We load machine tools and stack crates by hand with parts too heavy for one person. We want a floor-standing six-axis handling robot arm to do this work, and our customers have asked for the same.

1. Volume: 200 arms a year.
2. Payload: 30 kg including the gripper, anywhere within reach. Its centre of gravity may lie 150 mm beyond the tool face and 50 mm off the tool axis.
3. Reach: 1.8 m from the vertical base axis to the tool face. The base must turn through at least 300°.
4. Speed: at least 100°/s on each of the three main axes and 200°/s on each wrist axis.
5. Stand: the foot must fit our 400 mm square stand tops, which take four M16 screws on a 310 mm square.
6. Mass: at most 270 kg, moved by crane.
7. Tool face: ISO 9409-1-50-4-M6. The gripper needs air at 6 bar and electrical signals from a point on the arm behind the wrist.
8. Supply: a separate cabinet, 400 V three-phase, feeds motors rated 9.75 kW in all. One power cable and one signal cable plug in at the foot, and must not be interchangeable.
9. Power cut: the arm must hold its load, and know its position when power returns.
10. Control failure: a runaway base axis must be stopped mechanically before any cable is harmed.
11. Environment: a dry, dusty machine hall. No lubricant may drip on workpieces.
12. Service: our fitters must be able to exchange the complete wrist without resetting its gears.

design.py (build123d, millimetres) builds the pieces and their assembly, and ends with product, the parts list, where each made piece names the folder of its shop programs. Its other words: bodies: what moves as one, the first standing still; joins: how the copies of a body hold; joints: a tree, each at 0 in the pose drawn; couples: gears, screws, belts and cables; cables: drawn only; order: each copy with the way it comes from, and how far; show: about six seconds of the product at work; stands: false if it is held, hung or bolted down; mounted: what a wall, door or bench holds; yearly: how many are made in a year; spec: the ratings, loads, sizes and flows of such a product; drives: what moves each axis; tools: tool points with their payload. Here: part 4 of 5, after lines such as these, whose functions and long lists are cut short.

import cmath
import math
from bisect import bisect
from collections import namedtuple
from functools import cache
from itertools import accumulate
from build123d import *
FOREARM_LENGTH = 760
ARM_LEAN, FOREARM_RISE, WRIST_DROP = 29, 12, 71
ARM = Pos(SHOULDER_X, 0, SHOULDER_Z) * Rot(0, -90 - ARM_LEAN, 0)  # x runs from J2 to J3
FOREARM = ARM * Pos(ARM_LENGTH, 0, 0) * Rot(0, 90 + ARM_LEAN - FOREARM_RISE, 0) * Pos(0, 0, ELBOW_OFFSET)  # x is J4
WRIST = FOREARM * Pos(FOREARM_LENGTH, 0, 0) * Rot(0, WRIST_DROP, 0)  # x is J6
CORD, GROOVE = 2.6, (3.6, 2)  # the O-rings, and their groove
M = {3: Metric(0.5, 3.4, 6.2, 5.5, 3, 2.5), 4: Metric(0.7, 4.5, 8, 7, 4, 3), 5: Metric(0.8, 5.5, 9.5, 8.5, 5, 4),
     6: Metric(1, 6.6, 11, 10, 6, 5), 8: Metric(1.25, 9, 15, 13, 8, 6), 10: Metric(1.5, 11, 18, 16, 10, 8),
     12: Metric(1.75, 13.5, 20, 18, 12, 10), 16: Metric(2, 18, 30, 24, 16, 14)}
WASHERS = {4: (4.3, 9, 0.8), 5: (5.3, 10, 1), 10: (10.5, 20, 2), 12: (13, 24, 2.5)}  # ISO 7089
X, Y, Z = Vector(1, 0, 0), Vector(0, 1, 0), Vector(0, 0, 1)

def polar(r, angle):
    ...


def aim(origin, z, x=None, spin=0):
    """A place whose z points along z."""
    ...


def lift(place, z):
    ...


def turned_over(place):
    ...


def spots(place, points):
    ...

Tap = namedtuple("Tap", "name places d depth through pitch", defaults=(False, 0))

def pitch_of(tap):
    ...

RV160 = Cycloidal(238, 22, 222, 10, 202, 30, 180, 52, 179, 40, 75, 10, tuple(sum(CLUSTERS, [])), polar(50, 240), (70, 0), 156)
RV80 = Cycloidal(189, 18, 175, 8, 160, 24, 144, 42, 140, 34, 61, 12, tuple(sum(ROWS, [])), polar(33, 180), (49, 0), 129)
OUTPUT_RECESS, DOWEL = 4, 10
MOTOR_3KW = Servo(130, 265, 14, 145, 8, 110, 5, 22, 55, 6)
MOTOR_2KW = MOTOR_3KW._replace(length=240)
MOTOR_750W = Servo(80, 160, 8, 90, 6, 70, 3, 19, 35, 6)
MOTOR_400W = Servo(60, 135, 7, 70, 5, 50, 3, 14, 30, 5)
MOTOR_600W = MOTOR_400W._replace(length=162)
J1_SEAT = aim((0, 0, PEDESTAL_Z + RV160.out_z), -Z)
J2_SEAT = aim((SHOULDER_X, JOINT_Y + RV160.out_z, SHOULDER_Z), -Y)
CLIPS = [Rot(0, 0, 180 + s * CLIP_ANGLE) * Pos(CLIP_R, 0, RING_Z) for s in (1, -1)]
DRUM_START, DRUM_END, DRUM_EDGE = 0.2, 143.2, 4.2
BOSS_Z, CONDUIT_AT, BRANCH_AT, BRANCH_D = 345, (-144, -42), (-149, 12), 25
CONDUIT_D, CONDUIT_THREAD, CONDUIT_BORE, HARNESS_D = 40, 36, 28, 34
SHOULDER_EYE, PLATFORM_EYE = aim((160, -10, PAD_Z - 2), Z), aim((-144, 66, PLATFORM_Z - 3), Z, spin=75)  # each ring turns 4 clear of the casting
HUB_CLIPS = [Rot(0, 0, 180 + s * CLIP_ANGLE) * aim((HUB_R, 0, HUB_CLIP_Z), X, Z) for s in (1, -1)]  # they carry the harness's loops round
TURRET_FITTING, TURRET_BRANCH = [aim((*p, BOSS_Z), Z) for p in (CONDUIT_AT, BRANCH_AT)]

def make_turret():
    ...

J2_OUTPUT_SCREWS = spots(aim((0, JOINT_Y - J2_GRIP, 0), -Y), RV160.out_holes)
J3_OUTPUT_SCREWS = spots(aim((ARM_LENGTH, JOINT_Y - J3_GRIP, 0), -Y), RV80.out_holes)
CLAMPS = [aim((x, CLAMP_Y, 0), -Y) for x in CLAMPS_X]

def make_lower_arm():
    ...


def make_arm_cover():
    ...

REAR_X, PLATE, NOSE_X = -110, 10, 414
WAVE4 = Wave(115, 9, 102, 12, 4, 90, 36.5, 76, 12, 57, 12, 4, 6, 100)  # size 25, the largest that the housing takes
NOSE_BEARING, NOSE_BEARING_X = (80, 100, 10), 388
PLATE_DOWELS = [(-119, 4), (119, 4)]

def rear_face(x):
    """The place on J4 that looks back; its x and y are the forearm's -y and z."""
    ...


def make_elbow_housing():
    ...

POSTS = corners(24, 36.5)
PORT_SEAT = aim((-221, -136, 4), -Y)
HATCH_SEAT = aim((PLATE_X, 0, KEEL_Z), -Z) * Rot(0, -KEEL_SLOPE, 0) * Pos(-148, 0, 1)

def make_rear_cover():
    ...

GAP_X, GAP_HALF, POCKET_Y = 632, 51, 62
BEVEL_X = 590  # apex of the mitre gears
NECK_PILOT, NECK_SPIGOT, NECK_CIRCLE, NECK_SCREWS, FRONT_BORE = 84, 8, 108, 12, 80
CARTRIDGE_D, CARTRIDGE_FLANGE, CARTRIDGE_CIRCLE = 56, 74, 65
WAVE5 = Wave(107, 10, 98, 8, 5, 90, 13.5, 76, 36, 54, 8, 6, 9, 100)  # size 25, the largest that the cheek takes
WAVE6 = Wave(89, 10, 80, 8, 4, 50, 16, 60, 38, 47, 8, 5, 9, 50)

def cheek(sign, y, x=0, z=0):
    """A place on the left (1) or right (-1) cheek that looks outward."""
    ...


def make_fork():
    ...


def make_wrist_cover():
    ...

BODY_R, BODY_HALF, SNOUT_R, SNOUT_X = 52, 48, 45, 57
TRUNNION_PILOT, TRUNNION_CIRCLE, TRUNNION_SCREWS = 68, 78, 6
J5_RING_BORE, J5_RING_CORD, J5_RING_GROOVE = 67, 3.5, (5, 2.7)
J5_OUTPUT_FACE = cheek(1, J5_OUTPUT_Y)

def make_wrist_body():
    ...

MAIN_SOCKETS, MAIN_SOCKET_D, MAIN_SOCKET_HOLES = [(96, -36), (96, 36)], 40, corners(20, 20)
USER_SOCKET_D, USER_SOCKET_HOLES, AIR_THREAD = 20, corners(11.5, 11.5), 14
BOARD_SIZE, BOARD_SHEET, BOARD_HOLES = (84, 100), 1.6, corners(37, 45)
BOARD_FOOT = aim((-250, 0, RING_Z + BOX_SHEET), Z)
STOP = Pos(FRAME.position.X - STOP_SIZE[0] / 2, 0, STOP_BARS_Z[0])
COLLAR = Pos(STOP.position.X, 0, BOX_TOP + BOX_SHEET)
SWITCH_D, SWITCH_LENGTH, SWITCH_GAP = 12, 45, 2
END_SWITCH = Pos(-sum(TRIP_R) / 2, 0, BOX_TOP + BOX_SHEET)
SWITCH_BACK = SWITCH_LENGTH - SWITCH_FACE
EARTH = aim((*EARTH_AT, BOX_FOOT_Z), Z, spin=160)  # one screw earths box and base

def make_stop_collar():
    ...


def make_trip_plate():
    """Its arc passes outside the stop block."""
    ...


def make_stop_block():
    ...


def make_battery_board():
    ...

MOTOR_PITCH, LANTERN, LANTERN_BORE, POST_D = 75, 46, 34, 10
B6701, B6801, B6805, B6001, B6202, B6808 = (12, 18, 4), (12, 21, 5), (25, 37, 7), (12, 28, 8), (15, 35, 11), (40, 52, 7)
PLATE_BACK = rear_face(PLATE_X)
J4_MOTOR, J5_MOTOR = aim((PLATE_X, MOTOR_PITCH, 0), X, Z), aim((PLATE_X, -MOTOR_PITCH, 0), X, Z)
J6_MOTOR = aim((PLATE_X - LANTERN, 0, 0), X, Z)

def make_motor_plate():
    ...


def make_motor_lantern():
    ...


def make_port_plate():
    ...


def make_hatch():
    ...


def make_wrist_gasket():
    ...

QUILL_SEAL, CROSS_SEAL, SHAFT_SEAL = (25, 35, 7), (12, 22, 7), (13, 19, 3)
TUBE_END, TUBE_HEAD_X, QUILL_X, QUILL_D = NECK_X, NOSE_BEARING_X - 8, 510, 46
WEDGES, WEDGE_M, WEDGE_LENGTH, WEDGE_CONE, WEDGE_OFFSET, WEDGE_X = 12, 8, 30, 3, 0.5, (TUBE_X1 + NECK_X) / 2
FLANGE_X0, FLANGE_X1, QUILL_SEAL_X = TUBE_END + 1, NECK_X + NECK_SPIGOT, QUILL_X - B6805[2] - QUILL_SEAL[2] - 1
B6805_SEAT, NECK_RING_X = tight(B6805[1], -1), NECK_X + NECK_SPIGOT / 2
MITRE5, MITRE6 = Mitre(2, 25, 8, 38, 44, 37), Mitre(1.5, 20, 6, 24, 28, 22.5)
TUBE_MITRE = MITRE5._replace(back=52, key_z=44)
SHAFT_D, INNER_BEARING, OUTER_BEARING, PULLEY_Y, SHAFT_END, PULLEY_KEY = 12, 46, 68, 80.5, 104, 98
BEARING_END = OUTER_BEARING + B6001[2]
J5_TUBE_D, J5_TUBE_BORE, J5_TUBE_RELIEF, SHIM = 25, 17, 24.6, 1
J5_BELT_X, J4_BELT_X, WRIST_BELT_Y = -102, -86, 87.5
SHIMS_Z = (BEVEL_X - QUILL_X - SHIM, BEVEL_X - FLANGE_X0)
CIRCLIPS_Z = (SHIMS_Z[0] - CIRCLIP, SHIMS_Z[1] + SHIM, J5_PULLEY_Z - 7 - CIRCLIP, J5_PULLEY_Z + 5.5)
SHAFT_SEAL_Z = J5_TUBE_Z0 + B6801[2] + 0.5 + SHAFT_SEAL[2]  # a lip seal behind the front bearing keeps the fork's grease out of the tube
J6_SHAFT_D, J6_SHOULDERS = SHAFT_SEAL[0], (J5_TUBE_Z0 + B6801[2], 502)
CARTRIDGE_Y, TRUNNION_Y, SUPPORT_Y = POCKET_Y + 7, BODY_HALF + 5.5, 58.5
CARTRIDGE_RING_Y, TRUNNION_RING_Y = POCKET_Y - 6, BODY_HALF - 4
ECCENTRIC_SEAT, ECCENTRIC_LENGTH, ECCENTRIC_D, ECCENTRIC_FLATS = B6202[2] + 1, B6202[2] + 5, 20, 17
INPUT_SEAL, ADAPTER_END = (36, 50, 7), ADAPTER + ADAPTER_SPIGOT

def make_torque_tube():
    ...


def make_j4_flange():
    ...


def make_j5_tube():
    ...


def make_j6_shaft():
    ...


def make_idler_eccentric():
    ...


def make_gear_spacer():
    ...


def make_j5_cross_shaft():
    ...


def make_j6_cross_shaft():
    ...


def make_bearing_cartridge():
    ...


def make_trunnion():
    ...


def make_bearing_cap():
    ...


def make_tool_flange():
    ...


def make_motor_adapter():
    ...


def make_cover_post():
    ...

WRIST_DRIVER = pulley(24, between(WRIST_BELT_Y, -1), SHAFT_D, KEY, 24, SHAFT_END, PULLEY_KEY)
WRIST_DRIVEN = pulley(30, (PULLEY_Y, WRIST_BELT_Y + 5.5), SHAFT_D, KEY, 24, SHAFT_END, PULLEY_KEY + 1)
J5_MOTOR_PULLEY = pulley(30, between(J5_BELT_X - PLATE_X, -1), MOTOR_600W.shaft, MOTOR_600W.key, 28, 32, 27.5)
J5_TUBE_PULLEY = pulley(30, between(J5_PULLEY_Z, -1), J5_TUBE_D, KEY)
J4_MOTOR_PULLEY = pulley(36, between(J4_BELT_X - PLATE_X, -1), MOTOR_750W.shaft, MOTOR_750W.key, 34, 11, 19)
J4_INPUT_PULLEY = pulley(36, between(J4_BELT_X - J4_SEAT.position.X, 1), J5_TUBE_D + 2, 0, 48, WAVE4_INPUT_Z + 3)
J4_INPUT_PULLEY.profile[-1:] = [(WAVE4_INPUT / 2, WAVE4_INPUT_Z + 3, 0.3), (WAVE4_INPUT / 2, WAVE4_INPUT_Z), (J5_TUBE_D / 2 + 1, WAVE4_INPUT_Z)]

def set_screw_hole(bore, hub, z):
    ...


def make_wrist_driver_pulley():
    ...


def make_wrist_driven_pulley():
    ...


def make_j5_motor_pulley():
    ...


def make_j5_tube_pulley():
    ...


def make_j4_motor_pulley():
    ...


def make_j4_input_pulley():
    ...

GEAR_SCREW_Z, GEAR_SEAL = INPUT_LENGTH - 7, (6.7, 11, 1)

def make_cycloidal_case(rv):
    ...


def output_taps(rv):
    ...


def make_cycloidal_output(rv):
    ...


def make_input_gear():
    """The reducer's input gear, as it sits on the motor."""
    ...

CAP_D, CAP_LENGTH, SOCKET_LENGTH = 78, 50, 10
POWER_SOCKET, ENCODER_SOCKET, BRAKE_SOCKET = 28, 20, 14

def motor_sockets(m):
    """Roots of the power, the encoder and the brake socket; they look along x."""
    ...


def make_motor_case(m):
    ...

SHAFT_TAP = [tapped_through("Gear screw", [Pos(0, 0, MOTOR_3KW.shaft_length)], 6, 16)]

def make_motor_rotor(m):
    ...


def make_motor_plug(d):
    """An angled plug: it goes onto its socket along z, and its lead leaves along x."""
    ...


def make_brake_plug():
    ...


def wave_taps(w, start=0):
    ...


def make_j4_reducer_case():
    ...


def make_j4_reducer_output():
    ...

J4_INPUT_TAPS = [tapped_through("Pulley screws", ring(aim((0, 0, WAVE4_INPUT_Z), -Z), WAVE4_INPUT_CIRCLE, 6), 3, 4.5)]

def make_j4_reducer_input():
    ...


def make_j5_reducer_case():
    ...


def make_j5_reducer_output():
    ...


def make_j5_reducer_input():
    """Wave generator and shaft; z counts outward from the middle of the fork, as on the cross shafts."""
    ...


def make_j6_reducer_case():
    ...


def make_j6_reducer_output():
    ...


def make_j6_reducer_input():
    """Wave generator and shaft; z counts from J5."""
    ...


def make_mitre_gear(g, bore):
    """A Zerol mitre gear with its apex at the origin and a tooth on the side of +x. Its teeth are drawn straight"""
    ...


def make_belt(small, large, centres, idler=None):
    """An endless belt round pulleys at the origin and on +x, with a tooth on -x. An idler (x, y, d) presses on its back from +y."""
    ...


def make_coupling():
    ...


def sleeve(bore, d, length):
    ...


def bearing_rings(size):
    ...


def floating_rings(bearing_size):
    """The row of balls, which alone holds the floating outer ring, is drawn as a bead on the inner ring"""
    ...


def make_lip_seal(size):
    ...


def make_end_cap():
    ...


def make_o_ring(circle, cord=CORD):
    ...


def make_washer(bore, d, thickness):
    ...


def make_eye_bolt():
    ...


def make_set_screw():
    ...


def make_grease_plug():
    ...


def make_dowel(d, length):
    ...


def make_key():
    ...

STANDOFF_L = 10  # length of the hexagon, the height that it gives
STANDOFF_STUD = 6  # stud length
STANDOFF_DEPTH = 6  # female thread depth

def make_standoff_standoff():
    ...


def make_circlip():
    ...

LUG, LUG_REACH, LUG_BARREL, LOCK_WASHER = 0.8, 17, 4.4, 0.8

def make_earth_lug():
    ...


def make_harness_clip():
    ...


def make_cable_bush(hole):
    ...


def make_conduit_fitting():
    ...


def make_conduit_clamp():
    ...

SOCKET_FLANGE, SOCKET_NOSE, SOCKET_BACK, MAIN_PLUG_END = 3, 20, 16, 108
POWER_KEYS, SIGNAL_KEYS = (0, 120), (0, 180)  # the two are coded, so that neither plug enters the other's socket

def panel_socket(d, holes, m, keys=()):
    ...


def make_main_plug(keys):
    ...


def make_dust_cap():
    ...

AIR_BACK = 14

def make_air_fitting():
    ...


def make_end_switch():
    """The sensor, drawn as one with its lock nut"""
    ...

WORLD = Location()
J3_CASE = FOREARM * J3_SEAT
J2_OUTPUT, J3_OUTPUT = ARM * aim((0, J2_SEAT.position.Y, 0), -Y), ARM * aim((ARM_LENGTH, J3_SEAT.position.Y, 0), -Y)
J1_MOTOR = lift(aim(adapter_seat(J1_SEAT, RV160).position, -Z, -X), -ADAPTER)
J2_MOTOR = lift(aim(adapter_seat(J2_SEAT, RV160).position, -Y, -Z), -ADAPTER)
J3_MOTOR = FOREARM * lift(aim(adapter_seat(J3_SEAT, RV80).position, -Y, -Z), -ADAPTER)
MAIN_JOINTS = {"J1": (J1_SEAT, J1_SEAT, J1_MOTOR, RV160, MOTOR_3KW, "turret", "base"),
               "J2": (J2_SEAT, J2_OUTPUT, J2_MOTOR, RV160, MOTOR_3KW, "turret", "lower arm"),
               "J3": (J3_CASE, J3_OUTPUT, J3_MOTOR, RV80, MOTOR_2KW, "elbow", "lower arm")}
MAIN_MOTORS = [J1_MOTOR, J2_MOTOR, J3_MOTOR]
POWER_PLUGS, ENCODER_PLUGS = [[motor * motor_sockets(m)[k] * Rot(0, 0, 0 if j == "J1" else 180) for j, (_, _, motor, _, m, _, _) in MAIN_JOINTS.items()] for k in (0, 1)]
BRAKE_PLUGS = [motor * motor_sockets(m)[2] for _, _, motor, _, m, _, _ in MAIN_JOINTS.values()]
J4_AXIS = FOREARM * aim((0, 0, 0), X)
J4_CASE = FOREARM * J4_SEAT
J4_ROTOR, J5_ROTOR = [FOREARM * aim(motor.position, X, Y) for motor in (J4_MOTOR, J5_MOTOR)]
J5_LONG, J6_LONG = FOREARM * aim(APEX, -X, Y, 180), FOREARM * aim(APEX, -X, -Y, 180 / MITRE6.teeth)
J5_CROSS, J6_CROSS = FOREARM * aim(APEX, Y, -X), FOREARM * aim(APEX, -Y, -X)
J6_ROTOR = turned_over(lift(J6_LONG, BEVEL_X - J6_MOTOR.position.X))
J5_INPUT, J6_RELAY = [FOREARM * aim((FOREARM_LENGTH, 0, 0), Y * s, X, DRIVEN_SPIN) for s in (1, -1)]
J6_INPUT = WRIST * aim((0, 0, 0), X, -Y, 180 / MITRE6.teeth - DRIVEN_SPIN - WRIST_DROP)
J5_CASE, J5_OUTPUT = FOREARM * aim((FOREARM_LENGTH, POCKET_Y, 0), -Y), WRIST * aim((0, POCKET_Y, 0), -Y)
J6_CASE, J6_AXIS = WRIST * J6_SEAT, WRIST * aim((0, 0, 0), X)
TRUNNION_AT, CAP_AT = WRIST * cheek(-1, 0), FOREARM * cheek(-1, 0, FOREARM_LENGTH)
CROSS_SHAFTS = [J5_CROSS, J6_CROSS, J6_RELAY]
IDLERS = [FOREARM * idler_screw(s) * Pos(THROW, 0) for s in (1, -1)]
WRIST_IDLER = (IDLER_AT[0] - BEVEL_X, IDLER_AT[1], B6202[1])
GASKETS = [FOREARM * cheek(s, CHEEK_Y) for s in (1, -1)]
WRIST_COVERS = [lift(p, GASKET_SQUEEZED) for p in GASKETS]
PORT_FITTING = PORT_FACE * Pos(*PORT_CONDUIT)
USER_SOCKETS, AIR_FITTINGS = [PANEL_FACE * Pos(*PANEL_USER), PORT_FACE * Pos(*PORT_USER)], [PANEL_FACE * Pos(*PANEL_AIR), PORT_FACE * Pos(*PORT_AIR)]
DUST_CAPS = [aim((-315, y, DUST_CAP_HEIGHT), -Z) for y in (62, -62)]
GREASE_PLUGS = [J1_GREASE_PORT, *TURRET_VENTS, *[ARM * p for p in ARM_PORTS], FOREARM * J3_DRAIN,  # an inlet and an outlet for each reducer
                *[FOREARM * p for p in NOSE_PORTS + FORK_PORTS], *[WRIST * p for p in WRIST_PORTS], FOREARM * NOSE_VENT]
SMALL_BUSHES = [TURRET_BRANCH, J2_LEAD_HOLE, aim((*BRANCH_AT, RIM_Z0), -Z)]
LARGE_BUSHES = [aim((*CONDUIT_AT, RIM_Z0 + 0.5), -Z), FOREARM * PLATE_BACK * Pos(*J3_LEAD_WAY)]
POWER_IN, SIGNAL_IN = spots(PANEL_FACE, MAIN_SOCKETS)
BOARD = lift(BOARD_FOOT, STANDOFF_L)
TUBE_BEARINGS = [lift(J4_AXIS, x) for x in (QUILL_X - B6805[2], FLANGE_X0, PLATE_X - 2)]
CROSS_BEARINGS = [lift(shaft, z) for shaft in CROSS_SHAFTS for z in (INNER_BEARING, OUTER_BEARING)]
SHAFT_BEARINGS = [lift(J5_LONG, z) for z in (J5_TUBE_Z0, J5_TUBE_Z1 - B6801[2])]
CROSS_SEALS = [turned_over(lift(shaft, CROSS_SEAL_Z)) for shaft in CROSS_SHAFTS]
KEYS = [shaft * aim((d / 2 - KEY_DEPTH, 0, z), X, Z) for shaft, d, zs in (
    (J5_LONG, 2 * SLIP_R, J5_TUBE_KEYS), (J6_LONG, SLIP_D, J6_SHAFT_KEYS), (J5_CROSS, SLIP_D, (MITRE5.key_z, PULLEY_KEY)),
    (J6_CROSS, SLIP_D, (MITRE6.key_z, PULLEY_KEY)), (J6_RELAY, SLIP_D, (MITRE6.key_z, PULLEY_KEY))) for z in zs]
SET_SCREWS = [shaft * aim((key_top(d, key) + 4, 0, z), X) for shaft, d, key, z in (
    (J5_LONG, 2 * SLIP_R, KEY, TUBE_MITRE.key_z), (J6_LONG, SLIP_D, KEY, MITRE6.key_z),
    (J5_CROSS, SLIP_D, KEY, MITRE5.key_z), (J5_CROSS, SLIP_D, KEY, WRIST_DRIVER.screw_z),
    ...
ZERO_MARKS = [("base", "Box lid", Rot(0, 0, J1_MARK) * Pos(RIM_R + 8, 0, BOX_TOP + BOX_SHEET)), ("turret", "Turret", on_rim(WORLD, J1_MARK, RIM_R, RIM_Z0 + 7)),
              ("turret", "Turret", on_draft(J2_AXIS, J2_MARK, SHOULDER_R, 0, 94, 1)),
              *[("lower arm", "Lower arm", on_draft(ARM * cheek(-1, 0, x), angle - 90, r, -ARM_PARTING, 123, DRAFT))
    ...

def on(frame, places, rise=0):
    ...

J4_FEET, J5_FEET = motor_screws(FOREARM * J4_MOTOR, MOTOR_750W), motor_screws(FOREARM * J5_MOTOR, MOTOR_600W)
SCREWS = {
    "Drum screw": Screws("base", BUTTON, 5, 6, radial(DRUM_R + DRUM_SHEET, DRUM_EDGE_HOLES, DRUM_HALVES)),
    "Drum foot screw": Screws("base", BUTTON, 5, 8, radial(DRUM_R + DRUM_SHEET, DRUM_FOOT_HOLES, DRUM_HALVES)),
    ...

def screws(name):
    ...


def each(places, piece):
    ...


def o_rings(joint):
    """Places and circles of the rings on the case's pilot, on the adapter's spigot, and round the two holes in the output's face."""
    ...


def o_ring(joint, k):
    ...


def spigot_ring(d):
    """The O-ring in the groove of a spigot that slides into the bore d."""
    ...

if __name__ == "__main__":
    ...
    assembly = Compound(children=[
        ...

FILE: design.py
        STOP * make_stop_block(),  # Stop block
        COLLAR * make_stop_collar(),  # Stop collar
        WORLD * make_trip_plate(),  # Trip plate
        END_SWITCH * make_end_switch(),  # End switch
        BOARD * make_battery_board(),  # Battery board
        *each(spots(BOARD_FOOT, BOARD_HOLES), make_standoff_standoff()),  # Standoff
        lift(EARTH, LOCK_WASHER) * make_earth_lug(),  # Earth lug
        EARTH * make_washer(5.3, 10, LOCK_WASHER),  # Lock washer
        *each(CLIPS + HUB_CLIPS, make_harness_clip()),  # Harness clip
        POWER_IN * panel_socket(MAIN_SOCKET_D, MAIN_SOCKET_HOLES, 4, POWER_KEYS),  # Main socket
        POWER_IN * make_main_plug(POWER_KEYS),  # Main plug
        SIGNAL_IN * panel_socket(MAIN_SOCKET_D, MAIN_SOCKET_HOLES, 4, SIGNAL_KEYS),  # Signal socket
        SIGNAL_IN * make_main_plug(SIGNAL_KEYS),  # Signal plug
        *each(DUST_CAPS, make_dust_cap()),  # Dust cap
        *each(USER_SOCKETS, panel_socket(USER_SOCKET_D, USER_SOCKET_HOLES, 3)),  # User socket
        *each(AIR_FITTINGS, make_air_fitting()),  # Air fitting
        WORLD * make_turret(),  # Turret
        *each([SHOULDER_EYE, PLATFORM_EYE], make_eye_bolt()),  # Eye bolt
        *each([TURRET_FITTING, PORT_FITTING], make_conduit_fitting()),  # Conduit fitting
        *each(SMALL_BUSHES, make_cable_bush(BRANCH_D)),  # Cable bush
        *each(LARGE_BUSHES, make_cable_bush(HARNESS_D)),  # Harness bush
        ARM * make_lower_arm(),  # Lower arm
        *each(on(ARM, J2_OUTPUT_SCREWS), make_washer(*WASHERS[10])),  # J2 output washer
        *each(on(ARM, J3_OUTPUT_SCREWS), make_washer(*WASHERS[12])),  # J3 output washer
        ARM * make_arm_cover(),  # Arm cover
        *each(on(ARM, CLAMPS), make_conduit_clamp()),  # Conduit clamp
        *each(GREASE_PLUGS, make_grease_plug()),  # Grease plug
        FOREARM * make_elbow_housing(),  # Elbow housing
        FOREARM * make_motor_plate(),  # Motor plate
        FOREARM * J6_MOTOR * make_motor_lantern(),  # Motor lantern
        *each(on(FOREARM, spots(PLATE_BACK, POSTS)), make_cover_post()),  # Cover post
        FOREARM * make_rear_cover(),  # Rear cover
        FOREARM * PORT_SEAT * make_port_plate(),  # Port plate
        FOREARM * HATCH_SEAT * make_hatch(),  # Hatch
        J4_AXIS * make_torque_tube(),  # Torque tube
        J4_AXIS * make_j4_flange(),  # J4 flange
        FOREARM * make_fork(),  # Fork
        *each(GASKETS, make_wrist_gasket()),  # Wrist gasket
        *each(WRIST_COVERS, make_wrist_cover()),  # Wrist cover
        WRIST * make_wrist_body(),  # Wrist body
        TRUNNION_AT * make_trunnion(),  # Trunnion
        CAP_AT * make_bearing_cap(),  # Bearing cap
        J6_AXIS * make_tool_flange(),  # Tool flange
        J1_SEAT * make_cycloidal_case(RV160),  # J1 reducer case
        J1_SEAT * make_cycloidal_output(RV160),  # J1 reducer output
        J1_MOTOR * make_input_gear(),  # J1 input gear
        J1_MOTOR * make_motor_case(MOTOR_3KW),  # J1 motor
        J1_MOTOR * make_motor_rotor(MOTOR_3KW),  # J1 rotor
        J2_SEAT * make_cycloidal_case(RV160),  # J2 reducer case
        J2_OUTPUT * make_cycloidal_output(RV160),  # J2 reducer output
        J2_MOTOR * make_input_gear(),  # J2 input gear
        J2_MOTOR * make_motor_case(MOTOR_3KW),  # J2 motor
        J2_MOTOR * make_motor_rotor(MOTOR_3KW),  # J2 rotor
        J3_CASE * make_cycloidal_case(RV80),  # J3 reducer case
        J3_OUTPUT * make_cycloidal_output(RV80),  # J3 reducer output
        J3_MOTOR * make_input_gear(),  # J3 input gear
        J3_MOTOR * make_motor_case(MOTOR_2KW),  # J3 motor
        J3_MOTOR * make_motor_rotor(MOTOR_2KW),  # J3 rotor
        *each(MAIN_MOTORS, make_motor_adapter()),  # Motor adapter
        *each([lift(p, ADAPTER_END - INPUT_SEAL[2]) for p in MAIN_MOTORS], make_lip_seal(INPUT_SEAL)),  # Input seal
        *each(POWER_PLUGS, make_motor_plug(POWER_SOCKET)),  # Power plug
        *each(ENCODER_PLUGS, make_motor_plug(ENCODER_SOCKET)),  # Encoder plug
        *each(BRAKE_PLUGS, make_brake_plug()),  # Brake plug
        *each([output * Pos(*rv.dowel, rv.out_z - DOWEL) for _, output, _, rv, *_ in MAIN_JOINTS.values()], make_dowel(DOWEL, 2 * DOWEL)),  # Output dowel
        *[o_ring(j, 0) for j in ("J1", "J2")],  # Large case ring
        o_ring("J3", 0),  # Small case ring
        *[o_ring(j, 1) for j in MAIN_JOINTS],  # Adapter ring
        *[o_ring(j, 2) for j in MAIN_JOINTS],  # Centre ring
        *[o_ring(j, 3) for j in MAIN_JOINTS],  # Grease way ring
        *each(on(WORLD, MAIN_MOTORS, GEAR_SCREW_Z), make_washer(*GEAR_SEAL)),  # Gear screw seal
        FOREARM * J4_MOTOR * make_motor_case(MOTOR_750W),  # J4 motor
        J4_ROTOR * make_motor_rotor(MOTOR_750W),  # J4 rotor
        FOREARM * J5_MOTOR * make_motor_case(MOTOR_600W),  # J5 motor
        J5_ROTOR * make_motor_rotor(MOTOR_600W),  # J5 rotor
        *each(J4_FEET, make_washer(*WASHERS[5])),  # J4 motor washer
        *each(J5_FEET, make_washer(*WASHERS[4])),  # J5 motor washer
        FOREARM * J6_MOTOR * make_motor_case(MOTOR_400W),  # J6 motor
        J6_ROTOR * make_motor_rotor(MOTOR_400W),  # J6 rotor
        J6_ROTOR * make_coupling(),  # Coupling
        *each(on(FOREARM, spots(rear_face(REAR_X), PLATE_DOWELS), -8), make_dowel(6, 16)),  # Plate dowel
        J4_ROTOR * make_j4_motor_pulley(),  # J4 motor pulley
        J4_CASE * make_j4_input_pulley(),  # J4 input pulley
        FOREARM * aim((J4_BELT_X, 0, 0), X, Y) * make_belt(J4_INPUT_PULLEY.teeth, J4_MOTOR_PULLEY.teeth, MOTOR_PITCH),  # J4 belt
        J5_ROTOR * make_j5_motor_pulley(),  # J5 motor pulley
        J5_LONG * make_j5_tube_pulley(),  # J5 tube pulley
        FOREARM * aim((J5_BELT_X, 0, 0), X, -Y) * make_belt(J5_TUBE_PULLEY.teeth, J5_MOTOR_PULLEY.teeth, MOTOR_PITCH),  # J5 belt
        J4_CASE * make_j4_reducer_case(),  # J4 reducer case
        J4_CASE * make_j4_reducer_output(),  # J4 reducer output
        J4_CASE * make_j4_reducer_input(),  # J4 reducer input
        lift(J4_AXIS, NOSE_BEARING_X) * bearing_rings(NOSE_BEARING)[0],  # Nose bearing outer
        lift(J4_AXIS, NOSE_BEARING_X) * bearing_rings(NOSE_BEARING)[1],  # Nose bearing inner
        turned_over(lift(J4_AXIS, NOSE_X - 2)) * make_lip_seal(NOSE_BEARING),  # Nose seal
        J5_LONG * make_j5_tube(),  # J5 tube
        J5_LONG * make_gear_spacer(),  # Gear spacer
        *each([lift(J5_LONG, z) for z in SHIMS_Z], make_washer(J5_TUBE_D + 0.1, 28, SHIM)),  # Tube shim
        *each([lift(J5_LONG, z) for z in CIRCLIPS_Z], make_circlip()),  # Circlip
        J6_LONG * make_j6_shaft(),  # J6 shaft
        lift(J6_LONG, MITRE6.back) * make_washer(SHAFT_D + 0.1, 14, SHIM),  # Gear shim
        *each(TUBE_BEARINGS, bearing_rings(B6805)[0]),  # Tube bearing outer
        *each(TUBE_BEARINGS, bearing_rings(B6805)[1]),  # Tube bearing inner
        *each(SHAFT_BEARINGS, bearing_rings(B6801)[0]),  # Shaft bearing outer
        *each(SHAFT_BEARINGS, bearing_rings(B6801)[1]),  # Shaft bearing inner
        lift(J5_LONG, J6_SHOULDERS[1]) * floating_rings(B6701)[0],  # Middle bearing outer
        lift(J5_LONG, J6_SHOULDERS[1]) * floating_rings(B6701)[1],  # Middle bearing inner
        lift(J4_AXIS, QUILL_SEAL_X) * make_lip_seal(QUILL_SEAL),  # Quill seal
        turned_over(lift(J5_LONG, SHAFT_SEAL_Z)) * make_lip_seal(SHAFT_SEAL),  # Shaft seal
        *each(CROSS_SEALS, make_lip_seal(CROSS_SEAL)),  # Cross seal
        lift(J4_AXIS, NECK_RING_X) * spigot_ring(NECK_PILOT),  # Neck ring
        *each(on(WORLD, [J5_CROSS, J6_CROSS], CARTRIDGE_RING_Y), spigot_ring(CARTRIDGE_D)),  # Cartridge ring
        lift(TRUNNION_AT, TRUNNION_RING_Y) * spigot_ring(TRUNNION_PILOT),  # Trunnion ring
        WRIST * lift(J5_OUTPUT_FACE, J5_RING_CORD / 2 - J5_RING_GROOVE[1]) * make_o_ring(J5_RING_BORE + J5_RING_CORD, J5_RING_CORD),  # J5 output ring
        lift(J6_CASE, CORD / 2 - GROOVE[1]) * make_o_ring(WAVE6.pilot + CORD),  # J6 case ring
        J5_LONG * make_mitre_gear(TUBE_MITRE, J5_TUBE_D),  # J5 tube gear
        J5_CROSS * make_mitre_gear(MITRE5, SHAFT_D),  # J5 cross gear
        *each([J6_LONG, J6_RELAY], make_mitre_gear(MITRE6, SHAFT_D)),  # J6 gear
        *each([J6_CROSS, J6_INPUT], make_mitre_gear(MITRE6, SHAFT_D)),  # J6 driven gear
        J5_CROSS * make_j5_cross_shaft(),  # J5 cross shaft
        *each([J6_CROSS, J6_RELAY], make_j6_cross_shaft()),  # J6 cross shaft
        *each([J5_CROSS, J6_CROSS], make_bearing_cartridge()),  # Bearing cartridge
        *each(CROSS_BEARINGS, bearing_rings(B6001)[0]),  # Cross bearing outer
        *each(CROSS_BEARINGS, bearing_rings(B6001)[1]),  # Cross bearing inner
        *each([lift(p, BEARING_END) for p in CROSS_SHAFTS], sleeve(SHAFT_D + 0.1, 17, PULLEY_Y - BEARING_END)),  # Pulley spacer
        *each([J5_CROSS, J6_CROSS], make_wrist_driver_pulley()),  # Wrist driver pulley
        *each([J5_INPUT, J6_RELAY], make_wrist_driven_pulley()),  # Wrist driven pulley
        *each([FOREARM * cheek(s, WRIST_BELT_Y, BEVEL_X) for s in (1, -1)], make_belt(WRIST_DRIVER.teeth, WRIST_DRIVEN.teeth, FOREARM_LENGTH - BEVEL_X, WRIST_IDLER)),  # Wrist belt
        *each(IDLERS, make_idler_eccentric()),  # Idler eccentric
        *each(on(WORLD, IDLERS, ECCENTRIC_SEAT - B6202[2]), bearing_rings(B6202)[0]),  # Idler bearing outer
        *each(on(WORLD, IDLERS, ECCENTRIC_SEAT - B6202[2]), bearing_rings(B6202)[1]),  # Idler bearing inner
        *each(KEYS, make_key()),  # Key
        *each(SET_SCREWS, make_set_screw()),  # Set screw
        FOREARM * aim((GAP_X, 0, 0), X) * make_end_cap(),  # End cap
        J5_CASE * make_j5_reducer_case(),  # J5 reducer case
        J5_OUTPUT * make_j5_reducer_output(),  # J5 reducer output
        J5_INPUT * make_j5_reducer_input(),  # J5 reducer input
        lift(CAP_AT, SUPPORT_Y) * floating_rings(B6808)[0],  # Support bearing outer
        lift(CAP_AT, SUPPORT_Y) * floating_rings(B6808)[1],  # Support bearing inner
        J6_CASE * make_j6_reducer_case(),  # J6 reducer case
        J6_CASE * make_j6_reducer_output(),  # J6 reducer output
        J6_INPUT * make_j6_reducer_input(),  # J6 reducer input
        *screws("Drum screw"),  # Drum screw
        *screws("Drum foot screw"),  # Drum foot screw
        *screws("Box screw"),  # Box screw
        *screws("Seam screw"),  # Seam screw
        *screws("Panel screw"),  # Panel screw
        *screws("Socket screw"),  # Socket screw
        *screws("Base user screw"),  # Base user screw
        *screws("Board screw"),  # Board screw
        *screws("Earth screw"),  # Earth screw
        *screws("Clip screw"),  # Clip screw
        *screws("Hub clip screw"),  # Hub clip screw
        *screws("Stop screw"),  # Stop screw
        *screws("Lug screw"),  # Lug screw
        *screws("J1 output screw"),  # J1 output screw
        *screws("J2 output screw"),  # J2 output screw
        *screws("J3 output screw"),  # J3 output screw
        *screws("Clamp screw"),  # Clamp screw
        *screws("Arm cover screw"),  # Arm cover screw
        *screws("J4 case screw"),  # J4 case screw
        *screws("J4 output screw"),  # J4 output screw
        *screws("J4 pulley screw"),  # J4 pulley screw
        *screws("Plate screw"),  # Plate screw
        *screws("Post screw"),  # Post screw

        *screws("J4 motor screw"),  # J4 motor screw
        *screws("J5 motor screw"),  # J5 motor screw
        *screws("J6 motor screw"),  # J6 motor screw
        *screws("Rear cover screw"),  # Rear cover screw
        *screws("Port screw"),  # Port screw
        *screws("Port user screw"),  # Port user screw
        *screws("Hatch screw"),  # Hatch screw
        *screws("Neck screw"),  # Neck screw
        *screws("Tube screw"),  # Tube screw
        *screws("Cartridge screw"),  # Cartridge screw
        *screws("J5 case screw"),  # J5 case screw
        *screws("Bearing cap screw"),  # Bearing cap screw
        *screws("Idler screw"),  # Idler screw
        *screws("Wrist cover screw"),  # Wrist cover screw
        *screws("J5 output screw"),  # J5 output screw
        *screws("Trunnion screw"),  # Trunnion screw
        *screws("J6 case screw"),  # J6 case screw
        *screws("Tool flange screw"),  # Tool flange screw
        *screws("J1 case screw"),  # J1 case screw
        *screws("J1 adapter screw"),  # J1 adapter screw
        *screws("J1 motor screw"),  # J1 motor screw
        *screws("J1 gear screw"),  # J1 gear screw
        *screws("J2 case screw"),  # J2 case screw
        *screws("J2 adapter screw"),  # J2 adapter screw
        *screws("J2 motor screw"),  # J2 motor screw
        *screws("J2 gear screw"),  # J2 gear screw
        *screws("J3 case screw"),  # J3 case screw
        *screws("J3 adapter screw"),  # J3 adapter screw
        *screws("J3 motor screw"),  # J3 motor screw
        *screws("J3 gear screw"),  # J3 gear screw
    ])


# ---------------------------------------------------------------- the product
TEAL, BLACK = "#0c86a3 paint", "black paint"


def xyz(v):
    return [round(c, 4) for c in v]


def at(place, x=0, y=0, z=0):
    return xyz((place * Pos(x, y, z)).position)


def way(place, v=Z):
    return xyz((place * Pos(v)).position - place.position)


def copies(name, *numbers):
    return [f"{name}-{k}" for k in numbers or range(1, len(SCREWS[name].places) + 1 if name in SCREWS else 2)]


def named(*names):
    """Copies: a bare name stands for the only copy, or for all screws of that name."""
    return [c for name in names for c in ([name] if name[-1].isdigit() and "-" in name else copies(name))]


def threads(cuts):
    return [{"male": False, "d": f.d, "pitch": pitch_of(f), "from": at(p), "to": at(p, z=-f.depth)} for f in cuts if isinstance(f, Tap) for p in f.places]


def thread(male, d, pitch, z0, z1, place=WORLD):
    return {"male": male, "d": d, "pitch": pitch, "from": at(place, z=z0), "to": at(place, z=z1)}


def bought(name, material, finish, grams, tapped=None, **more):
    return {"bought": name, "material": material, "finish": finish, "grams": grams, **({"threads": tapped} if tapped else {}), **more}


ALLOY, BAR, SHEET = "aluminium A356", "aluminium 6061-T6", "mild steel S235"  # the foundry treats its A356 to T6, a step that is left out
MADE = {"Base": ("cast iron", TEAL), "Drum": (SHEET, BLACK), **{name: (SHEET, TEAL) for name in ("Box floor", "Left box side", "Right box side", "Box lid", "Connector panel")},
        "Name plate": ("aluminium 5052-H32", "aluminium"), "Stop block": (SHEET, TEAL), "Battery board": ("FR4", "green plastic"),
        "Turret": (ALLOY, TEAL), "Lower arm": (ALLOY, TEAL), "Arm cover": (ALLOY, TEAL), "Elbow housing": (ALLOY, TEAL), "Rear cover": (ALLOY, TEAL),
        "Motor plate": (BAR, BLACK), "Motor lantern": (BAR, "aluminium"), "Cover post": (BAR, "aluminium"), "Port plate": (BAR, TEAL), "Hatch": ("aluminium 5052-H32", TEAL),
        "Torque tube": ("steel C45", "blackened steel"), "J4 flange": ("steel C45", "blackened steel"), "Fork": (ALLOY, TEAL), "Wrist gasket": ("rubber NBR", "black rubber"),
        "Wrist cover": (ALLOY, TEAL), "Wrist body": ("ductile iron", TEAL), "Trunnion": ("steel C45", "blackened steel"), "Bearing cap": (BAR, "aluminium"),
        "Tool flange": ("steel C45", "blackened steel"), "J5 tube": ("steel C45", "bright steel"), "J6 shaft": ("steel C45", "bright steel"),
        "Gear spacer": ("steel C45", "bright steel"), "J5 cross shaft": ("alloy steel 42CrMo4", "bright steel"), "J6 cross shaft": ("alloy steel 42CrMo4", "bright steel"),
        "Bearing cartridge": (BAR, "aluminium"), "Motor adapter": (BAR, BLACK),
        **{f"{name} pulley": (BAR, "aluminium") for name in ("J4 motor", "J4 input", "J5 motor", "J5 tube", "Wrist driver", "Wrist driven")},
        "Stop bar": (SHEET, TEAL), "Stop frame": (SHEET, TEAL), "Trip plate": (SHEET, TEAL), "Idler eccentric": ("steel C45", "blackened steel"), "Box foot": (SHEET, TEAL),
        **{f"Drum {name}": (SHEET, BLACK) for name in ("bracket", "strap", "band")}, "Zero mark": ("aluminium 5052-H32", "aluminium"),
        "Drum liner": ("PET", "white plastic"), "Stop collar": ("aluminium 5052-H32", TEAL)}
pieces = {name: {"folder": name.lower().replace(" ", "_"), "material": material, "finish": finish} for name, (material, finish) in MADE.items()}
SCREW_FINISH = {"Drum screw": "blackened steel", "Drum foot screw": "blackened steel", **{f"{name} screw": TEAL for name in ("Seam", "J2 output", "J3 output", "Wrist cover")}}
pieces |= {name: {"bought": f"{row.standard} M{row.m}x{row.length}", "finish": SCREW_FINISH.get(name, "zinc steel" if row.body == "base" else "blackened steel")}
           for name, row in SCREWS.items()}

for j, (_, _, _, rv, m, _, _) in MAIN_JOINTS.items():
    large = rv is RV160
    unit = f"two-stage cycloidal reducer RV-{'160N' if large else '80N'} with main bearings, {rv.ratio} to 1, {1600 if large else 784} N m"
    servo = f"AC servo motor 130 frame, 400 V {3 if large else 2} kW, {14.3 if large else 9.55} N m at 2000 rpm, 3000 rpm at most, with 24 V brake, absolute encoder and thermal protector"
    sockets = [thread(True, d, 1.5, 0, SOCKET_LENGTH, root) for root, d in zip(motor_sockets(m), (POWER_SOCKET, ENCODER_SOCKET, BRAKE_SOCKET))]
    pieces |= {f"{j} reducer case": bought(unit, "alloy steel", "blackened steel", 6000 if large else 2900),
               f"{j} reducer output": bought(unit, "alloy steel", "grey steel", 13500 if large else 6400, threads(output_taps(rv))),
               f"{j} input gear": bought(unit, "case-hardened steel", "bright steel", 330),
               f"{j} motor": bought(servo, "aluminium and steel", BLACK, 10600 if large else 8600, sockets),
               f"{j} rotor": bought(servo, "steel", "bright steel", 3200 if large else 2600, threads(SHAFT_TAP))}
for j, m, watts, rpm, grams in (("J4", MOTOR_750W, 750, 5000, 3200), ("J5", MOTOR_600W, 600, 6000, 2200), ("J6", MOTOR_400W, 400, 5000, 1800)):
    servo = f"AC servo motor {m.frame} frame, 220 V {watts} W at 3000 rpm, {rpm} rpm at most, with 24 V brake, absolute encoder and thermal protector"
    pieces |= {f"{j} motor": bought(servo, "aluminium and steel", BLACK, 0.75 * grams), f"{j} rotor": bought(servo, "steel", "bright steel", 0.25 * grams)}
for j, unit, grams, taps, input_taps in (("J4", "strain wave reducer, high-torque hollow-shaft unit SHG-25, 100 to 1, 87 N m", 2050, wave_taps(WAVE4), J4_INPUT_TAPS),
                                         ("J5", "strain wave reducer, sealed high-torque input-shaft unit 25, 100 to 1, 87 N m, 140 N m mean, 204 N m peak", 1700, wave_taps(WAVE5, 22.5), []),
                                         ("J6", "strain wave reducer, sealed input-shaft unit 20, 50 to 1, 33 N m", 1200, wave_taps(WAVE6, 22.5), [])):
    pieces |= {f"{j} reducer case": bought(unit, "alloy steel", "grey steel", round(0.7 * grams)),
               f"{j} reducer output": bought(unit, "bearing steel", "bright steel", round(0.2 * grams), threads(taps)),
               f"{j} reducer input": bought(unit, "alloy steel", "bright steel", round(0.1 * grams), threads(input_taps))}
# In each of the three mitre pairs a left-hand gear drives a right-hand one.
for name, g, hand, bore, grams in (("J5 tube gear", TUBE_MITRE, "left", J5_TUBE_D, 190), ("J5 cross gear", MITRE5, "right", SHAFT_D, 215),
                                   ("J6 gear", MITRE6, "left", SHAFT_D, 50), ("J6 driven gear", MITRE6, "right", SHAFT_D, 50)):
    pieces[name] = bought(f"Zerol mitre gear, {hand} hand, module {g.module}, {g.teeth} teeth, hardened and ground, bore {bore} with keyway", "case-hardened steel", "blackened steel", grams,
                          threads([set_screw_hole(bore, g.hub, g.key_z)]))
for name, size in (("Shaft bearing", "BEARING 6801"), ("Cross bearing", "BEARING 6001"), ("Idler bearing", "BEARING 6202")):  # all sealed, 2RS
    pieces |= {f"{name} {ring_name}": {"bought": size} for ring_name in ("outer", "inner")}
for name, size, grams in (("Nose bearing", "thin section ball bearing 61816-2RS, 80 x 100 x 10", 75), ("Support bearing", "thin section ball bearing 61808-2RS, 40 x 52 x 7", 17),
                          ("Tube bearing", "thin section ball bearing 61805-2RS C3, 25 x 37 x 7", 11),  # C3, since both rings of the front two are pressed
                          ("Middle bearing", "thin section ball bearing 61701-2Z, 12 x 18 x 4, greased for life", 1.5)):
    pieces |= {f"{name} {ring_name}": bought(size, "bearing steel", "ground steel", grams) for ring_name in ("outer", "inner")}
for name, j, k in (("Large case ring", "J1", 0), ("Small case ring", "J3", 0), ("Adapter ring", "J1", 1), ("Centre ring", "J1", 2), ("Grease way ring", "J1", 3)):
    pieces[name] = {"bought": f"ORING {o_rings(j)[k][1] - CORD:.4g}x{CORD}"}
for name, d in (("Neck ring", NECK_PILOT), ("Cartridge ring", CARTRIDGE_D), ("Trunnion ring", TRUNNION_PILOT)):
    pieces[name] = {"bought": f"ORING {d - 2 * GROOVE[1]}x{CORD}"}
for name, length in (("J4 belt", 330), ("J5 belt", 300), ("Wrist belt", 480)):
    pieces[name] = bought(f"timing belt HTD 5M, 9 wide, endless, {length} long", "rubber", "black rubber", round(length / 32), flexible=True)
pieces |= {
    "J5 output ring": {"bought": f"ORING {J5_RING_BORE}x{J5_RING_CORD}"}, "J6 case ring": {"bought": f"ORING {WAVE6.pilot}x{CORD}"},
    "Circlip": bought("shaft circlip DIN 471 25 x 1.2, groove 23.9 x 1.3", "spring steel", "blackened spring steel", 1.84, flexible=True),
    "Tube shim": bought("shim ring 25 x 28 x 1", "spring steel", "bright steel", 0.95),
    "Gear shim": bought("shim ring 12 x 14 x 1", "spring steel", "bright steel", 0.3),
    "Quill seal": bought("rotary shaft seal 25 x 35 x 7, type A, fkm", "rubber", "black rubber", 6),
    "Shaft seal": bought("rotary shaft seal 13 x 19 x 3, steel case with one lip, fkm", "rubber", "black rubber", 1.4),
    "Cross seal": bought("rotary shaft seal 12 x 22 x 7, type A, fkm", "rubber", "black rubber", 4.1),
    "J2 output washer": {"bought": "ISO7089 M10", "finish": TEAL}, "J3 output washer": {"bought": "ISO7089 M12", "finish": TEAL},  # 300 HV
    "J4 motor washer": {"bought": "ISO7089 M5"}, "J5 motor washer": {"bought": "ISO7089 M4"},
    "Gear screw seal": bought("bonded seal M6, 6.7 x 11 x 1, nitrile, 400 bar", "steel and rubber", "zinc steel", 0.34),
    "Nose seal": bought("rotary shaft seal 80 x 100 x 10, type A, nbr", "rubber", "black rubber", 62),
    "Input seal": bought("rotary shaft seal 36 x 50 x 7, type A, fkm", "rubber", "black rubber", 11),
    "End cap": bought("sealing end cap VK 80 x 10, nbr on steel", "rubber", "black rubber", 45),
    "Coupling": bought("disc coupling 30 x 30, clamp hubs with keyways, bores 12 and 14", "aluminium", "aluminium", 45),
    "Pulley spacer": bought("spacer sleeve 12 x 17 x 4.5", "steel", "bright steel", 4),
    "Key": bought("parallel key DIN6885 A 4 x 4 x 10, steel C45", "steel C45", "bright steel", 1.15),
    "Set screw": {"bought": "ISO4026 M4x4"}, "Output dowel": {"bought": "ISO2338 10x20"}, "Plate dowel": {"bought": "ISO2338 6x16"},
    "Eye bolt": bought("eye bolt DIN580 M12, 340 kg, steel C15E, zinc-plated", "forged steel C15E", "zinc steel", 163, [thread(True, 12, 1.75, -20.5, 0)]),
    "Grease plug": bought("screw plug DIN906 M10x1, flush", SHEET, "zinc steel", 3.9, [thread(True, 10, 1, 0, -8)]),  # its taper thread, which seals, is drawn parallel
    "Tube screw": bought("set screw with cone point ISO4027 M8x30, 45H", "alloy steel", "blackened steel", 9, [thread(True, WEDGE_M, M[WEDGE_M].pitch, 0, WEDGE_CONE - WEDGE_LENGTH)]),
    "Standoff": bought("male-female hexagon standoff M3 x 10 + 6, 5.5 across flats, brass", "brass", "brass", 2.23,
                       [thread(True, 3, 0.5, -0.75, -STANDOFF_STUD), thread(False, 3, 0.5, STANDOFF_L, STANDOFF_L - STANDOFF_DEPTH)]),
    "Earth lug": bought("earth lug for M5, crimped on 2.5 mm2", "copper", "tin", 1.4),
    "Lock washer": bought("toothed lock washer DIN6798 A5.3", "spring steel", "zinc steel", 0.3),
    "Harness clip": bought("rubber-lined P cable clamp 32, for M5", "steel and rubber", "zinc steel", 12),
    "Cable bush": bought("push-in cable grommet for a 25 hole", "rubber", "black rubber", 1.6),
    "Harness bush": bought("push-in cable grommet for a 34 hole", "rubber", "black rubber", 2.2),
    **{f"{name} {half}": bought(f"circular {kind} M40, 42 poles, {rating}, {contacts}, keys at {keys[0]} and {keys[1]} degrees", "zinc", "zinc steel", grams,
                                [thread(half == "socket", MAIN_SOCKET_D, 1.5, 8, SOCKET_NOSE + end)])
       for name, rating, keys, genders in (("Main", "500 V 13 A, 22 A peak", POWER_KEYS, ("male", "female")), ("Signal", "60 V 3 A", SIGNAL_KEYS, ("female", "male")))
       for (half, kind, grams, end), contacts in zip((("socket", "flange socket", 130, 2), ("plug", "cable plug", 260, 2.5)), genders)},
    "Dust cap": bought("dust cap M40 on a lanyard", "PA6", "black plastic", 9),
    "End switch": bought("inductive NAMUR sensor M12x1, flush, 4 mm range, approved for safety circuits, with lock nut", "brass", "nickel", 25, [thread(True, SWITCH_D, 1, 0, -SWITCH_BACK)]),
    "User socket": bought("circular flange socket M20, 12 poles, 60 V 3 A", "zinc", "zinc steel", 25),
    "Air fitting": bought("push-in bulkhead union M14x1, 6 mm tube, 10 bar", "brass", "nickel", 20, [thread(True, AIR_THREAD, 1, 0, -AIR_BACK)]),
    "Power plug": bought("angled circular plug M28, 7 poles, 500 V 25 A, keyed", "aluminium", BLACK, 120, [thread(False, POWER_SOCKET, 1.5, 0, SOCKET_LENGTH + 0.5)]),
    "Encoder plug": bought("angled circular plug M20, 7 poles, 30 V 1 A, keyed", "aluminium", BLACK, 60, [thread(False, ENCODER_SOCKET, 1.5, 0, SOCKET_LENGTH + 0.5)]),
    "Brake plug": bought("circular plug M14, 2 poles, 30 V 3 A, keyed", "aluminium", BLACK, 22, [thread(False, BRAKE_SOCKET, 1.5, 0, SOCKET_LENGTH + 0.5)]),
    "Conduit fitting": bought("fitting M36x2 for corrugated conduit 40", "PA6", "black plastic", 28, [thread(True, CONDUIT_THREAD, 2, 0, -10)]),
    "Conduit clamp": bought("clamp for corrugated conduit 40", "PA6", "black plastic", 35)}

# ---------------------------------------------------------------- what moves as one
J4_WASHERS, J5_WASHERS = [copies(f"{j} motor washer", 1, 2, 3, 4) for j in ("J4", "J5")]
J2_WASHERS, J3_WASHERS = [copies(f"{j} output washer", *range(1, len(rv.out_holes) + 1)) for j, rv in (("J2", RV160), ("J3", RV80))]
bodies = {
    "base": named("Base", "J1 reducer output"),
    "turret": named("Turret", "Trip plate", "Eye bolt-1", "Eye bolt-2", "Conduit fitting-1", *copies("Cable bush", 1, 2, 3), "Harness bush-1", *copies("Harness clip", 3, 4), *copies("Grease plug", 2, 3),
                    "J1 reducer case", "J2 reducer case", "J1 motor", "J2 motor",
                    *[f"{name}-{k}" for name in ("Power plug", "Encoder plug", "Brake plug", "Large case ring", "Motor adapter", "Adapter ring", "Input seal") for k in (1, 2)]),
    "lower arm": named("Lower arm", "Arm cover", "Conduit clamp-1", "Conduit clamp-2", "Grease plug-4", "Grease plug-5", "J2 reducer output", "J3 reducer output", *J2_WASHERS, *J3_WASHERS,
                       *[f"{name}-{k}" for name in ("Output dowel", "Centre ring", "Grease way ring") for k in (2, 3)]),
    "elbow": named("Elbow housing", "Motor plate", "Motor lantern", *copies("Cover post", 1, 2, 3, 4), "Rear cover", "Port plate", "Hatch", "User socket-2", "Air fitting-2",
                   "Conduit fitting-2", "J3 reducer case", "J3 motor", "Power plug-3", "Encoder plug-3", "Brake plug-3", "Small case ring", "Motor adapter-3", "Adapter ring-3", "Input seal-3",
                   *copies("Grease plug", 6, 7, 8, 13), "Harness bush-2", "J4 motor", "J5 motor", "J6 motor", *J4_WASHERS, *J5_WASHERS,
                   "Plate dowel-1", "Plate dowel-2", "J4 belt", "J5 belt", "J4 reducer case", "Nose bearing outer", "Nose seal", "Tube bearing outer-3"),
    "fork": named("Fork", "Torque tube", "J4 flange", "J4 reducer output", "Nose bearing inner", "End cap", "J5 reducer case", "Bearing cap", "Support bearing outer",
                  *copies("Cross bearing outer", 1, 2, 3, 4), "Quill seal", "Neck ring", *copies("Cartridge ring", 1, 2), *copies("Cross seal", 1, 2), *copies("Grease plug", 9, 10),
                  *[f"{name}-{k}" for name in ("Wrist gasket", "Wrist cover", "Tube bearing outer", "Bearing cartridge", "Wrist belt", "Idler eccentric", "Idler bearing inner") for k in (1, 2)]),
    "wrist": named("Wrist body", "Trunnion", "J5 reducer output", "Support bearing inner", "J6 reducer case", *copies("Cross bearing outer", 5, 6),
                   "Cross seal-3", "Trunnion ring", "J5 output ring", "J6 case ring", *copies("Grease plug", 11, 12)),
    "flange": named("Tool flange", "J6 reducer output"),
    **{f"{j} rotor": named(f"{j} rotor", f"{j} input gear", f"Gear screw seal-{j[1]}") for j in MAIN_JOINTS},
    "J4 rotor": named("J4 rotor", "J4 motor pulley", "Set screw-11"),
    "J4 input": named("J4 reducer input", "J4 input pulley"),
    "J5 rotor": named("J5 rotor", "J5 motor pulley", "Set screw-12"),
    "J5 tube": named("J5 tube", "J5 tube gear", "J5 tube pulley", "Gear spacer", "Key-1", "Key-2", "Set screw-1", *copies("Shaft bearing outer", 1, 2), "Middle bearing outer", "Shaft seal",
                     *copies("Circlip", 1, 2, 3, 4), *copies("Tube shim", 1, 2), *copies("Tube bearing inner", 1, 2, 3)),
    "J5 cross shaft": named("J5 cross shaft", "J5 cross gear", "Wrist driver pulley-1", "Pulley spacer-1", "Key-5", "Key-6", *copies("Set screw", 3, 4), *copies("Cross bearing inner", 1, 2)),
    "J5 input": named("J5 reducer input", "Wrist driven pulley-1", "Set screw-9"),
    "J6 shaft": named("J6 shaft", "J6 gear-1", "Gear shim", "Coupling", "J6 rotor", "Key-3", "Key-4", "Set screw-2", *copies("Shaft bearing inner", 1, 2), "Middle bearing inner"),
    "J6 cross shaft": named("J6 cross shaft-1", "J6 driven gear-1", "Wrist driver pulley-2", "Pulley spacer-2", "Key-7", "Key-8", *copies("Set screw", 5, 6), *copies("Cross bearing inner", 3, 4)),
    "J6 relay shaft": named("J6 cross shaft-2", "J6 gear-2", "Wrist driven pulley-2", "Pulley spacer-3", "Key-9", "Key-10", *copies("Set screw", 7, 8), *copies("Cross bearing inner", 5, 6)),
    "J6 input": named("J6 reducer input", "J6 driven gear-2", "Set screw-10"),
    "J5 idler": ["Idler bearing outer-1"], "J6 idler": ["Idler bearing outer-2"]}
for name, row in SCREWS.items():
    bodies[row.body] += copies(name)
for k, (body, _, _) in enumerate(ZERO_MARKS, 1):
    bodies[body] += copies("Zero mark", k)


def hinge(name, carrier, body, place, travel=None):
    return {"name": name, "type": "hinge", "on": carrier, "moves": body, "at": at(place), "axis": way(place), **({"range": travel} if travel else {})}


ELBOW_ANGLE = FOREARM_RISE - ARM_LEAN  # from the forearm square to the lower arm
joints = [hinge("J1", "base", "turret", turned_over(J1_SEAT), [-152, 152]),
          hinge("J2", "turret", "lower arm", turned_over(J2_SEAT), [-85 + ARM_LEAN, 150 + ARM_LEAN]),
          hinge("J3", "lower arm", "elbow", J3_CASE, [-85 - ELBOW_ANGLE, 95 - ELBOW_ANGLE]),
          hinge("J4", "elbow", "fork", J4_CASE, [-195, 195]),
          hinge("J5", "fork", "wrist", turned_over(J5_CASE), [-135 - WRIST_DROP, 135 - WRIST_DROP]),
          hinge("J6", "wrist", "flange", J6_CASE, [-360, 360]),
          *[hinge(body, carrier, body, place) for body, carrier, place in (
              ("J1 rotor", "turret", J1_MOTOR), ("J2 rotor", "turret", J2_MOTOR), ("J3 rotor", "elbow", J3_MOTOR),
              ("J4 input", "elbow", J4_CASE), ("J4 rotor", "elbow", J4_ROTOR), ("J5 rotor", "elbow", J5_ROTOR),
              ("J5 input", "fork", lift(J5_INPUT, POCKET_Y)), ("J5 cross shaft", "fork", lift(J5_CROSS, POCKET_Y)), ("J5 tube", "fork", lift(J5_LONG, BEVEL_X - QUILL_X)),
              ("J6 input", "wrist", lift(J6_INPUT, SNOUT_X)), ("J6 relay shaft", "wrist", lift(J6_RELAY, POCKET_Y)),
              ("J6 cross shaft", "fork", lift(J6_CROSS, POCKET_Y)), ("J6 shaft", "fork", SHAFT_BEARINGS[0]),  # it runs in the J5 tube, on the fork's axis
              ("J5 idler", "fork", lift(IDLERS[0], 6)), ("J6 idler", "fork", lift(IDLERS[1], 6)))]]


def couple(follows, drive, follower, driver, **how):
    return {"follows": follows, "drive": drive, "between": named(follower, driver), **how}


couples = [*[couple(f"{j} rotor", j, f"{j} input gear", f"{j} reducer output", ratio=rv.ratio * (1 if j == "J1" else -1), unit=True)
             for j, (_, _, _, rv, *_) in MAIN_JOINTS.items()],
           couple("J4 input", "J4", "J4 reducer input", "J4 reducer output", ratio=-WAVE4.ratio, unit=True),
           couple("J4 rotor", "J4 input", "J4 motor pulley", "J4 input pulley", belt="J4 belt-1"),
           couple("J5 input", "J5", "J5 reducer input", "J5 reducer output", ratio=-WAVE5.ratio, unit=True),
           couple("J5 cross shaft", "J5 input", "Wrist driver pulley-1", "Wrist driven pulley-1", belt="Wrist belt-1"),
           couple("J5 tube", "J5 cross shaft", "J5 tube gear", "J5 cross gear", ratio=-1),
           couple("J5 rotor", "J5 tube", "J5 motor pulley", "J5 tube pulley", belt="J5 belt-1"),
           couple("J6 input", "J6", "J6 reducer input", "J6 reducer output", ratio=-WAVE6.ratio, unit=True),
           couple("J6 relay shaft", "J6 input", "J6 gear-2", "J6 driven gear-2", ratio=-1),
           couple("J6 cross shaft", "J6 relay shaft", "Wrist driver pulley-2", "Wrist driven pulley-2", belt="Wrist belt-2"),
           couple("J6 shaft", "J6 cross shaft", "J6 gear-1", "J6 driven gear-1", ratio=-1)]
# Each drive is rated as its reducer is. The motors give more: 1780, 1780, 980, 155, 158 and 51 N m through gearing of 65 to 80%; at full speed J5 still has 91.
# The stretched arm, with 30 kg whose centre lies 150 beyond the flange, asks 1300 N m of J2, 440 of J3 and 79 of J4 and J5, whose reducers bear a mean of 140.
# Under that load the controller takes 0.5 s to reach full speed. J2, J3 and J5, all starting at once, would give the payload 14 m/s2 and ask 194 N m of J5;
# the controller lengthens such ramps so that the payload gets 1 g at most, which asks 159 N m of J4 or J5, 78% of their peak.
# With the motors still, a degree of J4 turns J5 by 1/125 and J6 by 1/62.5, and a degree of J5 turns J6 by 1/50. The controller cancels all three; the couples leave them out
drives = [{"joint": j, "by": named(f"{j} motor", f"{j} rotor"), "rated": rated, "peak": peak, "speed": speed, "brake": True, **({"with": other} if other else {})}
          for j, rated, peak, speed, other in (("J1", 1600, 4000, 115, None), ("J2", 1600, 4000, 115, None), ("J3", 784, 1960, 130, None),
                                               ("J4", 87, 204, 225, None), ("J5", 87, 204, 250, "J4"), ("J6", 33, 73, 285, "J4"))]

PRESSED = [("Output dowel-1", "J1 reducer output"), ("Output dowel-2", "J2 reducer output"), ("Output dowel-3", "J3 reducer output"),
           *[(f"Input seal-{k}", f"Motor adapter-{k}") for k in (1, 2, 3)],
           ("Plate dowel-1", "Elbow housing"), ("Plate dowel-2", "Elbow housing"), ("Nose bearing outer", "Elbow housing"), ("Nose bearing inner", "Torque tube"),
           *[(bush, "Turret") for bush in (*copies("Cable bush", 1, 2, 3), "Harness bush-1")], ("Harness bush-2", "Motor plate"),
           *[(f"Idler bearing inner-{k}", f"Idler eccentric-{k}") for k in (1, 2)],
           ("Nose seal", "Elbow housing"), ("End cap", "Fork"), ("Support bearing inner", "Trunnion"), ("Quill seal", "J4 flange"),
           *[(f"Tube bearing {ring_name}-{k}", seat) for ring_name, seat in (("outer", "J4 flange"), ("inner", "J5 tube")) for k in (1, 2)],
           ("Shaft bearing inner-1", "J6 shaft"), ("Middle bearing inner", "J6 shaft"), ("Shaft seal", "J5 tube"),
           ("Cross seal-1", "Bearing cartridge-1"), ("Cross seal-2", "Bearing cartridge-2"), ("Cross seal-3", "Trunnion"),
           *[(f"Cross bearing {ring_name}-{2 * n + k}", seat) for n, seats in enumerate((("Bearing cartridge-1", "J5 cross shaft"), ("Bearing cartridge-2", "J6 cross shaft-1"), ("Trunnion", "J6 cross shaft-2")))
             for ring_name, seat in zip(("outer", "inner"), seats) for k in (1, 2)]]
joins = [*[[*named(*pair), "press"] for pair in PRESSED],
         *[[*named(wall, plate), "weld"] for wall in ("Left box side", "Right box side") for plate in ("Box floor", "Box lid", "Stop frame")],  # MIG seams
         *[[*named("Stop frame", other), "weld"] for other in ("Box floor", "Box foot", "Stop bar-1", "Stop bar-2")], ["Drum band-1", "Box lid-1", "weld"],
         ["Stop collar-1", "Box lid-1", "glue"], *[[f"Drum liner-{k}", f"Drum-{k}", "glue"] for k in (1, 2)],  # with an elastic sealant
         ["Name plate-1", "Left box side-1", "glue"], *[[*named(f"Zero mark-{k}", piece), "glue"] for k, (_, piece, _) in enumerate(ZERO_MARKS, 1)],
         *[[ring_name, "J5 tube-1", "glue"] for ring_name in ("Tube bearing inner-3", *copies("Shaft bearing outer", 1, 2))],  # with a bearing retainer that a puller frees
         *[[clip, "J5 tube-1", "snap"] for clip in copies("Circlip", 1, 2, 3, 4)], ["Coupling-1", "J6 shaft-1", "clamp"], ["Coupling-1", "J6 rotor-1", "clamp"]]


# ---------------------------------------------------------------- order of assembly
def put(place, travel, *names):
    """These go in along the place's z: from that side if travel is positive."""
    return {"put": [c for name in names for c in ([name] if name[0] == "@" else named(name))], "from": way(place, Z * math.copysign(1, travel)), "travel": abs(travel)}


def first(*names):
    return {"put": named(*names)}


def group(name, *steps):
    return {"group": name, "steps": [s for step in steps for s in (step if isinstance(step, list) else [step])]}


def drive_in(name, *numbers):
    """Screws, one step for each way that they point."""
    row, ways = SCREWS[name], {}
    for k, place in enumerate(row.places, 1):
        if k in numbers or not numbers:
            ways.setdefault(tuple(way(place)), []).append(k)
    return [put(row.places[ks[0] - 1], row.length + 1, *copies(name, *ks)) for ks in ways.values()]


def beside_tube(name):
    """Screws round the torque tube come in from the side, then along it."""
    row = SCREWS[name]
    return [{"put": copies(name, k), "path": [way(place, Z * (row.length + 1)), way(J4_AXIS, Vector(polar(30, 360 * (k - 1) / len(row.places))))]} for k, place in enumerate(row.places, 1)]


def into_box(*names):
    """Through the panel's opening, then down."""
    return {"put": named(*names), "path": [[0, 0, 30], [-150, 0, 0]]}


def drum_half(name, hand):
    """Over the heads of the site's anchors, down beside the turret's rim, and in under it."""
    outward = Vector(polar(1, hand * (DRUM_START + DRUM_END) / 2))
    return {"put": [name], "path": [xyz(outward * 35), [0, 0, 16], xyz(outward * 60)]}


def keyed(k):
    return put(KEYS[k - 1], 5, f"Key-{k}")


def set_screw(k):
    return put(SET_SCREWS[k - 1], 16, f"Set screw-{k}")


def bearing(name, k=1):
    return f"{name} outer-{k}", f"{name} inner-{k}"


def plug(k):
    return put(GREASE_PLUGS[k - 1], 12, f"Grease plug-{k}")


def reducer(j, case_ring):
    """The cycloidal reducer with its rings and dowel, screwed into its housing."""
    case, k = MAIN_JOINTS[j][0], j[1]
    return [group(f"{j} reducer", first(f"{j} reducer case", f"{j} reducer output"), put(case, -30, case_ring),
                  put(case, 10, f"Centre ring-{k}", f"Grease way ring-{k}"), put(case, 15, f"Output dowel-{k}")),
            put(case, 100, f"@{j} reducer"), *drive_in(f"{j} case screw")]


def main_motor(j):
    motor, k = MAIN_JOINTS[j][2], int(j[1])
    return [group(f"{j} adapter", first(f"Motor adapter-{k}"), put(motor, 10, f"Input seal-{k}"), put(motor, 10, f"Adapter ring-{k}")),
            put(motor, -200, f"@{j} adapter"), *drive_in(f"{j} adapter screw"),
            group(f"{j} servo", first(f"{j} motor", f"{j} rotor"), put(motor, 60, f"{j} input gear"), put(motor, 10, f"Gear screw seal-{k}"), drive_in(f"{j} gear screw")),
            put(motor, -200, f"@{j} servo"), *drive_in(f"{j} motor screw"),
            put(POWER_PLUGS[k - 1], 12, f"Power plug-{k}"), put(ENCODER_PLUGS[k - 1], 12, f"Encoder plug-{k}"), put(BRAKE_PLUGS[k - 1], 12, f"Brake plug-{k}")]
